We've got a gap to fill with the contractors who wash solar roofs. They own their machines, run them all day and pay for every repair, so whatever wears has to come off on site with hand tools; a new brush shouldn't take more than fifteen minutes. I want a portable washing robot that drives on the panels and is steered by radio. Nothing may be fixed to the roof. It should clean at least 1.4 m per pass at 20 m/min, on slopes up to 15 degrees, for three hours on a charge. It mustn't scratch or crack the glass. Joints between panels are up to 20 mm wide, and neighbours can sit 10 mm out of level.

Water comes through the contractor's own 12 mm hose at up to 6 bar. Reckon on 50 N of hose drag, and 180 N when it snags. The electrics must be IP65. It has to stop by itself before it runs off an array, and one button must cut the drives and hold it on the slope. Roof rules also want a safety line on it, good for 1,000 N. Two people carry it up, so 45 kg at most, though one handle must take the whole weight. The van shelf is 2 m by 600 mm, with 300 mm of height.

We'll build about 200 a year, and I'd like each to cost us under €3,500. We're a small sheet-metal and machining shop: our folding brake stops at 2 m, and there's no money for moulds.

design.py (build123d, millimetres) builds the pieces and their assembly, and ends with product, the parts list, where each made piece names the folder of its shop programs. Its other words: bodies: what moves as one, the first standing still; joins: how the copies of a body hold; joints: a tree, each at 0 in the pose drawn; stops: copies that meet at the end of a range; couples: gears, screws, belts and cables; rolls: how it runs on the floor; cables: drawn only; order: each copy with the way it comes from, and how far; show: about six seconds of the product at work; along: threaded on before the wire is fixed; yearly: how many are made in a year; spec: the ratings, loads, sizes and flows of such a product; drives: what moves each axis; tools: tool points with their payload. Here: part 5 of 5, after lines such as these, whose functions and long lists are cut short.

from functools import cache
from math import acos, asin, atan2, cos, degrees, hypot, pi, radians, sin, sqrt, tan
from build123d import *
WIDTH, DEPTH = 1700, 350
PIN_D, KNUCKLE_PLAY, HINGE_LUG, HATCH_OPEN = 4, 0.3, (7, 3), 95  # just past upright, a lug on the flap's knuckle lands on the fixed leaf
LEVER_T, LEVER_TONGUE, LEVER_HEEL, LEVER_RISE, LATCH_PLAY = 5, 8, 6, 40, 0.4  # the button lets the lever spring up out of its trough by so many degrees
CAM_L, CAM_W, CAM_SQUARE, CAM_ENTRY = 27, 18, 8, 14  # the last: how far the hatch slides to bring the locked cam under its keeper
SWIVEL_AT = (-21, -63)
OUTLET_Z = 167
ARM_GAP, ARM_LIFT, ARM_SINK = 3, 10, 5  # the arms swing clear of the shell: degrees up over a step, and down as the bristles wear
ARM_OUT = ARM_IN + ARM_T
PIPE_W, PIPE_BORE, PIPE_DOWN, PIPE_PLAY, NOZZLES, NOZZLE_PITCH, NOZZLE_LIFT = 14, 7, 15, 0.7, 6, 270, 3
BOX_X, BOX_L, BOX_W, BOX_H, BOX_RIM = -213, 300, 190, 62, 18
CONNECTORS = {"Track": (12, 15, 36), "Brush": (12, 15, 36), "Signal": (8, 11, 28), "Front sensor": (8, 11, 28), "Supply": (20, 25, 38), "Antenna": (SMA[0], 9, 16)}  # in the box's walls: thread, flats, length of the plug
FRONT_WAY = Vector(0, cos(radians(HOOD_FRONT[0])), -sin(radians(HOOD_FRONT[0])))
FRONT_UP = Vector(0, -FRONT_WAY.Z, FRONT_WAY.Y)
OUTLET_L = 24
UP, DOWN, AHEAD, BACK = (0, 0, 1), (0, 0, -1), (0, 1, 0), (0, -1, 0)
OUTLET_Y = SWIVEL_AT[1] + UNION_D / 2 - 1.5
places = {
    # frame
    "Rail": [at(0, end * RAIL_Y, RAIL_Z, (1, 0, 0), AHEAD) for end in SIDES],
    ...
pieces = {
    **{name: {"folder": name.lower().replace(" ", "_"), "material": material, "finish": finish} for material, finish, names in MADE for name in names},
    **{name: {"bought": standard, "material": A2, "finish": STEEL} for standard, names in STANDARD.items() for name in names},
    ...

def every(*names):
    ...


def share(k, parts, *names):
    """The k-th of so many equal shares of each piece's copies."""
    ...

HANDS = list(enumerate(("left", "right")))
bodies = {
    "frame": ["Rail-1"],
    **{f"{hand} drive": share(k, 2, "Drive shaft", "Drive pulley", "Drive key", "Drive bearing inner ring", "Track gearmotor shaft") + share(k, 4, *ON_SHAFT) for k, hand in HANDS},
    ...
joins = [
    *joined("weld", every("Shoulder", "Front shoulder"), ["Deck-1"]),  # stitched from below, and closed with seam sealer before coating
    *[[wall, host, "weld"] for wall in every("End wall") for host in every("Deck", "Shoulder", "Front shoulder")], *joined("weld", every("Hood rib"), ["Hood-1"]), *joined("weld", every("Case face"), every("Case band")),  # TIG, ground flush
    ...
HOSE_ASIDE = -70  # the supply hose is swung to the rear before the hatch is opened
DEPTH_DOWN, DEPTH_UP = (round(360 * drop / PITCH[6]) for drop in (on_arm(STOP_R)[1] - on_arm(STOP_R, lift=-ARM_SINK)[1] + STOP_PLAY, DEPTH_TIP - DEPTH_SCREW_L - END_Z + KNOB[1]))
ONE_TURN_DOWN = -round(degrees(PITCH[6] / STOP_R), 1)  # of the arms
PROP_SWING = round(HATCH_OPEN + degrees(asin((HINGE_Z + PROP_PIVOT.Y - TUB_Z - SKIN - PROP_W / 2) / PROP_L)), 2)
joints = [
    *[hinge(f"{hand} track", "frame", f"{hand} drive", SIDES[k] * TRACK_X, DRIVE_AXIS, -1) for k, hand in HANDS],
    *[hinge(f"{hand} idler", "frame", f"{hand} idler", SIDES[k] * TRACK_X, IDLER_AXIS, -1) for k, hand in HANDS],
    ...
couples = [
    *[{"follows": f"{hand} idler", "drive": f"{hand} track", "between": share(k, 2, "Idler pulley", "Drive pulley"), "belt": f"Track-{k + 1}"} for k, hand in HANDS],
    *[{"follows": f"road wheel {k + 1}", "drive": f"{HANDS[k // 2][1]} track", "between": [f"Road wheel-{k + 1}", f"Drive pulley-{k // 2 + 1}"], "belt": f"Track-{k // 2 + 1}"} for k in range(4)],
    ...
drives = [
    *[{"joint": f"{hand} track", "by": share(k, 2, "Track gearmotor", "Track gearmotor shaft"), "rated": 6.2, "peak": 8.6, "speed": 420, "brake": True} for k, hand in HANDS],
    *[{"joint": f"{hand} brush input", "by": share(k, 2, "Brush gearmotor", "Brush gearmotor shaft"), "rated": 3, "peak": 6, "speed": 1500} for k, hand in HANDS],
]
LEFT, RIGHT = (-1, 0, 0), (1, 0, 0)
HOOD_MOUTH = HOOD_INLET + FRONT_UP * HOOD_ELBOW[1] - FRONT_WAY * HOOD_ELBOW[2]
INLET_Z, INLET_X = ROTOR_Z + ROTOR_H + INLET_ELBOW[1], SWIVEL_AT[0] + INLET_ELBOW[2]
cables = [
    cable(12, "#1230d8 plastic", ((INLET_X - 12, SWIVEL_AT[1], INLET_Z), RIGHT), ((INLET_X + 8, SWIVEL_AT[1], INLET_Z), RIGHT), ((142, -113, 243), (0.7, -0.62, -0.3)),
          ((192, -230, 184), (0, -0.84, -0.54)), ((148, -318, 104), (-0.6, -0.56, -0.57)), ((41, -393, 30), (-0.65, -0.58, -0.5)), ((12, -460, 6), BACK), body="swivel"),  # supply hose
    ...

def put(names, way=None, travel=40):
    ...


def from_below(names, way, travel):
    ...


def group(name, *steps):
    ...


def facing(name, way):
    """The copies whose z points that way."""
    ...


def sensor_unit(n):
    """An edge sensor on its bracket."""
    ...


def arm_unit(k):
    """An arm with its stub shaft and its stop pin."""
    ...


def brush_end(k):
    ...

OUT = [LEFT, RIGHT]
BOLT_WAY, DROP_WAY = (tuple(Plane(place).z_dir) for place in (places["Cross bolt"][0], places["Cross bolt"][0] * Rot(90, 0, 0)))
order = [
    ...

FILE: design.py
    put(["@shell"], UP, 110), *[step for k in (0, 1) for step in (sensor_unit(k), put([f"@sensor {k + 1}"], DOWN, 50))], put(every("Rear sensor screw"), BACK),
    put(every("Skirt washer"), DOWN, 15), put(share(0, 2, "Skirt screw"), BACK), put(share(1, 2, "Skirt screw"), AHEAD), *[put(share(k, 2, "Wall screw"), OUT[k]) for k in (0, 1)],
    {"put": ["@hatch"], "path": [[-CAM_ENTRY, 0, 0], [0, 0, 40]]}, put(every("Hinge screw"), UP),
    put(["Swivel base-1"], UP), put(every("Union housing", "Union rotor"), UP), put(every("Union screw"), DOWN, 45), put(["Outlet fitting-1"], AHEAD), put(["Inlet elbow-1"], UP),
    put(every("Handle"), UP), {"put": every("Handle screw"), "path": [[0, 0, -18], [0, -10, 0], [0, 0, -90]]},
    *arm_unit(0), *arm_unit(1), sensor_unit(2), sensor_unit(3),
    group("hood", put(["Hood-1"]), put(every("Hood stud"), UP, 15), *[put(share(k, 2, "Hood rib"), OUT[k]) for k in (0, 1)], *[put(share(k, 2, "Rib nut"), OUT[1 - k], 10) for k in (0, 1)],
          *[put(facing("Lead clip", way), way, 10) for way in (LEFT, RIGHT, DOWN)], put(["Spray pipe-1"], RIGHT, 2 * ARM_OUT), put(["Hood elbow-1"], FRONT_UP, 15),
          *[put(share(k, 2, "Pipe plug"), OUT[k]) for k in (0, 1)], put(every("Nozzle nut"), FRONT_WAY, 10), put(every("Nozzle"), FRONT_WAY, 10),
          put(["@sensor 3"], DOWN, 20), put(["@sensor 4"], DOWN, 20), put(every("Front sensor locknut"), DOWN, 15)),
    put(["@hood"], UP, 130), *[put(share(k, 2, "Rib screw"), OUT[k]) for k in (0, 1)],
    *brush_end(0), *brush_end(1),
    group("roller", put(["Roller core-1"]), *[put(share(k, 2, "Core plug"), OUT[k]) for k in (0, 1)], put(["Bristle sleeve-1"], RIGHT, WIDTH),
          *[put([copy], tuple(Plane(place).z_dir), 20) for copy, place in zip(every("Sleeve screw"), places["Sleeve screw"])]),
    put(["@roller"], DROP_WAY, 120), put(every("Cross bolt"), BOLT_WAY), from_below(every("Cross nut"), [-v for v in BOLT_WAY], 22),
    *[from_below([copy for kind in CONNECTORS for copy in facing(f"{kind} plug", way)], way, BOX_RIM + 2) for way in (BACK, AHEAD, RIGHT)],
]

product = {
    "name": "Solar panel cleaning robot",
    "yearly": 200,
    "pieces": pieces,
    "bodies": bodies,
    "joins": joins,
    "joints": joints,

    "stops": [{"joint": "arm pivot", "at": angle, "between": ["Stop pin-1", "Left end plate-1"]} for angle in (-ARM_SINK, ARM_LIFT)]
    + [{"joint": f"{hand} {name}", "at": angle, "between": [f"Depth locknut-{k + 1}", f"{hand.title()} end plate-1"]} for k, hand in HANDS for name, angle in (("depth screw", DEPTH_UP), ("depth locknut", DEPTH_DOWN))]
    + [{"joint": "hatch", "at": HATCH_OPEN, "between": ["Hinge flap-1", "Hinge leaf-1"]}, {"joint": "hatch prop", "at": PROP_SWING, "between": ["Hatch prop-1", "Battery tub-1"]}]
    + [{"joint": "latch", "at": angle, "between": ["Latch spindle-1", "Latch housing-1"]} for angle in (0, 90)]
    + [{"joint": "latch lever", "at": angle, "between": ["Latch lever-1", other]} for angle, other in ((0, "Latch housing-1"), (LEVER_RISE, "Latch spindle-1"))],
    "couples": couples,
    "drives": drives,
    "rolls": {"along": AHEAD, "wheels": [[f"{hand} track", f"Drive pulley-{k + 1}"] for k, hand in HANDS]},
    "tools": [{"on": "Inlet elbow-1", "at": [INLET_X, SWIVEL_AT[1], INLET_Z], "payload_kg": 5}],  # the drag of the filled hose
    "cables": cables,
    "order": order,
    "show": [
        {"move": {"arm pivot": ARM_LIFT}, "seconds": 0.4},
        {"move": {"left depth screw": 360, "right depth screw": 360}, "seconds": 0.3},  # one turn down: the bristles will bend by 3 mm
        {"move": {"left depth locknut": 360, "right depth locknut": 360, "arm pivot": ONE_TURN_DOWN, "left brush input": 720}, "seconds": 0.6},
        {"move": {"roll": 600, "left brush input": 3420, "hose swivel": -40}, "seconds": 1.8, "steady": True},
        {"move": {"roll": 300, "left brush input": 6120, "hose swivel": HOSE_ASIDE}, "seconds": 1.8, "steady": True},  # back at half speed
        {"move": {"latch lever": LEVER_RISE}, "seconds": 0.2},
        {"move": {"latch": 90}, "seconds": 0.3},
        {"move": {"hatch": HATCH_OPEN}, "seconds": 0.7},
        {"move": {"hatch prop": PROP_SWING}, "seconds": 0.4},
    ],
    "spec": {
        "size": [1805, 530, 273],
        "grams": 33000,
        "volts": 24, "watts": 200, "run_hours": 3,  # the mean draw at work, from 673 Wh
        "ip": 65,  # of battery bay, control box and motors; the shell is open below
        # The whole robot on one handle; the safety line's pull, put on a handle here for want of its own anchorage; a tug on the hose that drags it
        "loads": [{"on": "Handle-1", "newtons": 360, "way": UP}, {"on": "Handle-2", "newtons": 1000, "way": BACK}, {"on": "Inlet elbow-1", "newtons": 180, "way": BACK}],
        "flows": [{"of": "water", "bar": 6, "in": [INLET_X - 2, SWIVEL_AT[1], INLET_Z], "out": [SWIVEL_AT[0], OUTLET_Y + OUTLET_L - 2, OUTLET_Z], "bore": 5},
                  *[{"of": "water", "bar": 6, "in": list(HOOD_MOUTH + FRONT_WAY * 2), "out": list((place * Pos(0, 0, 7)).position), "bore": 1} for place in places["Nozzle"][::NOZZLES - 1]]],
    },
}
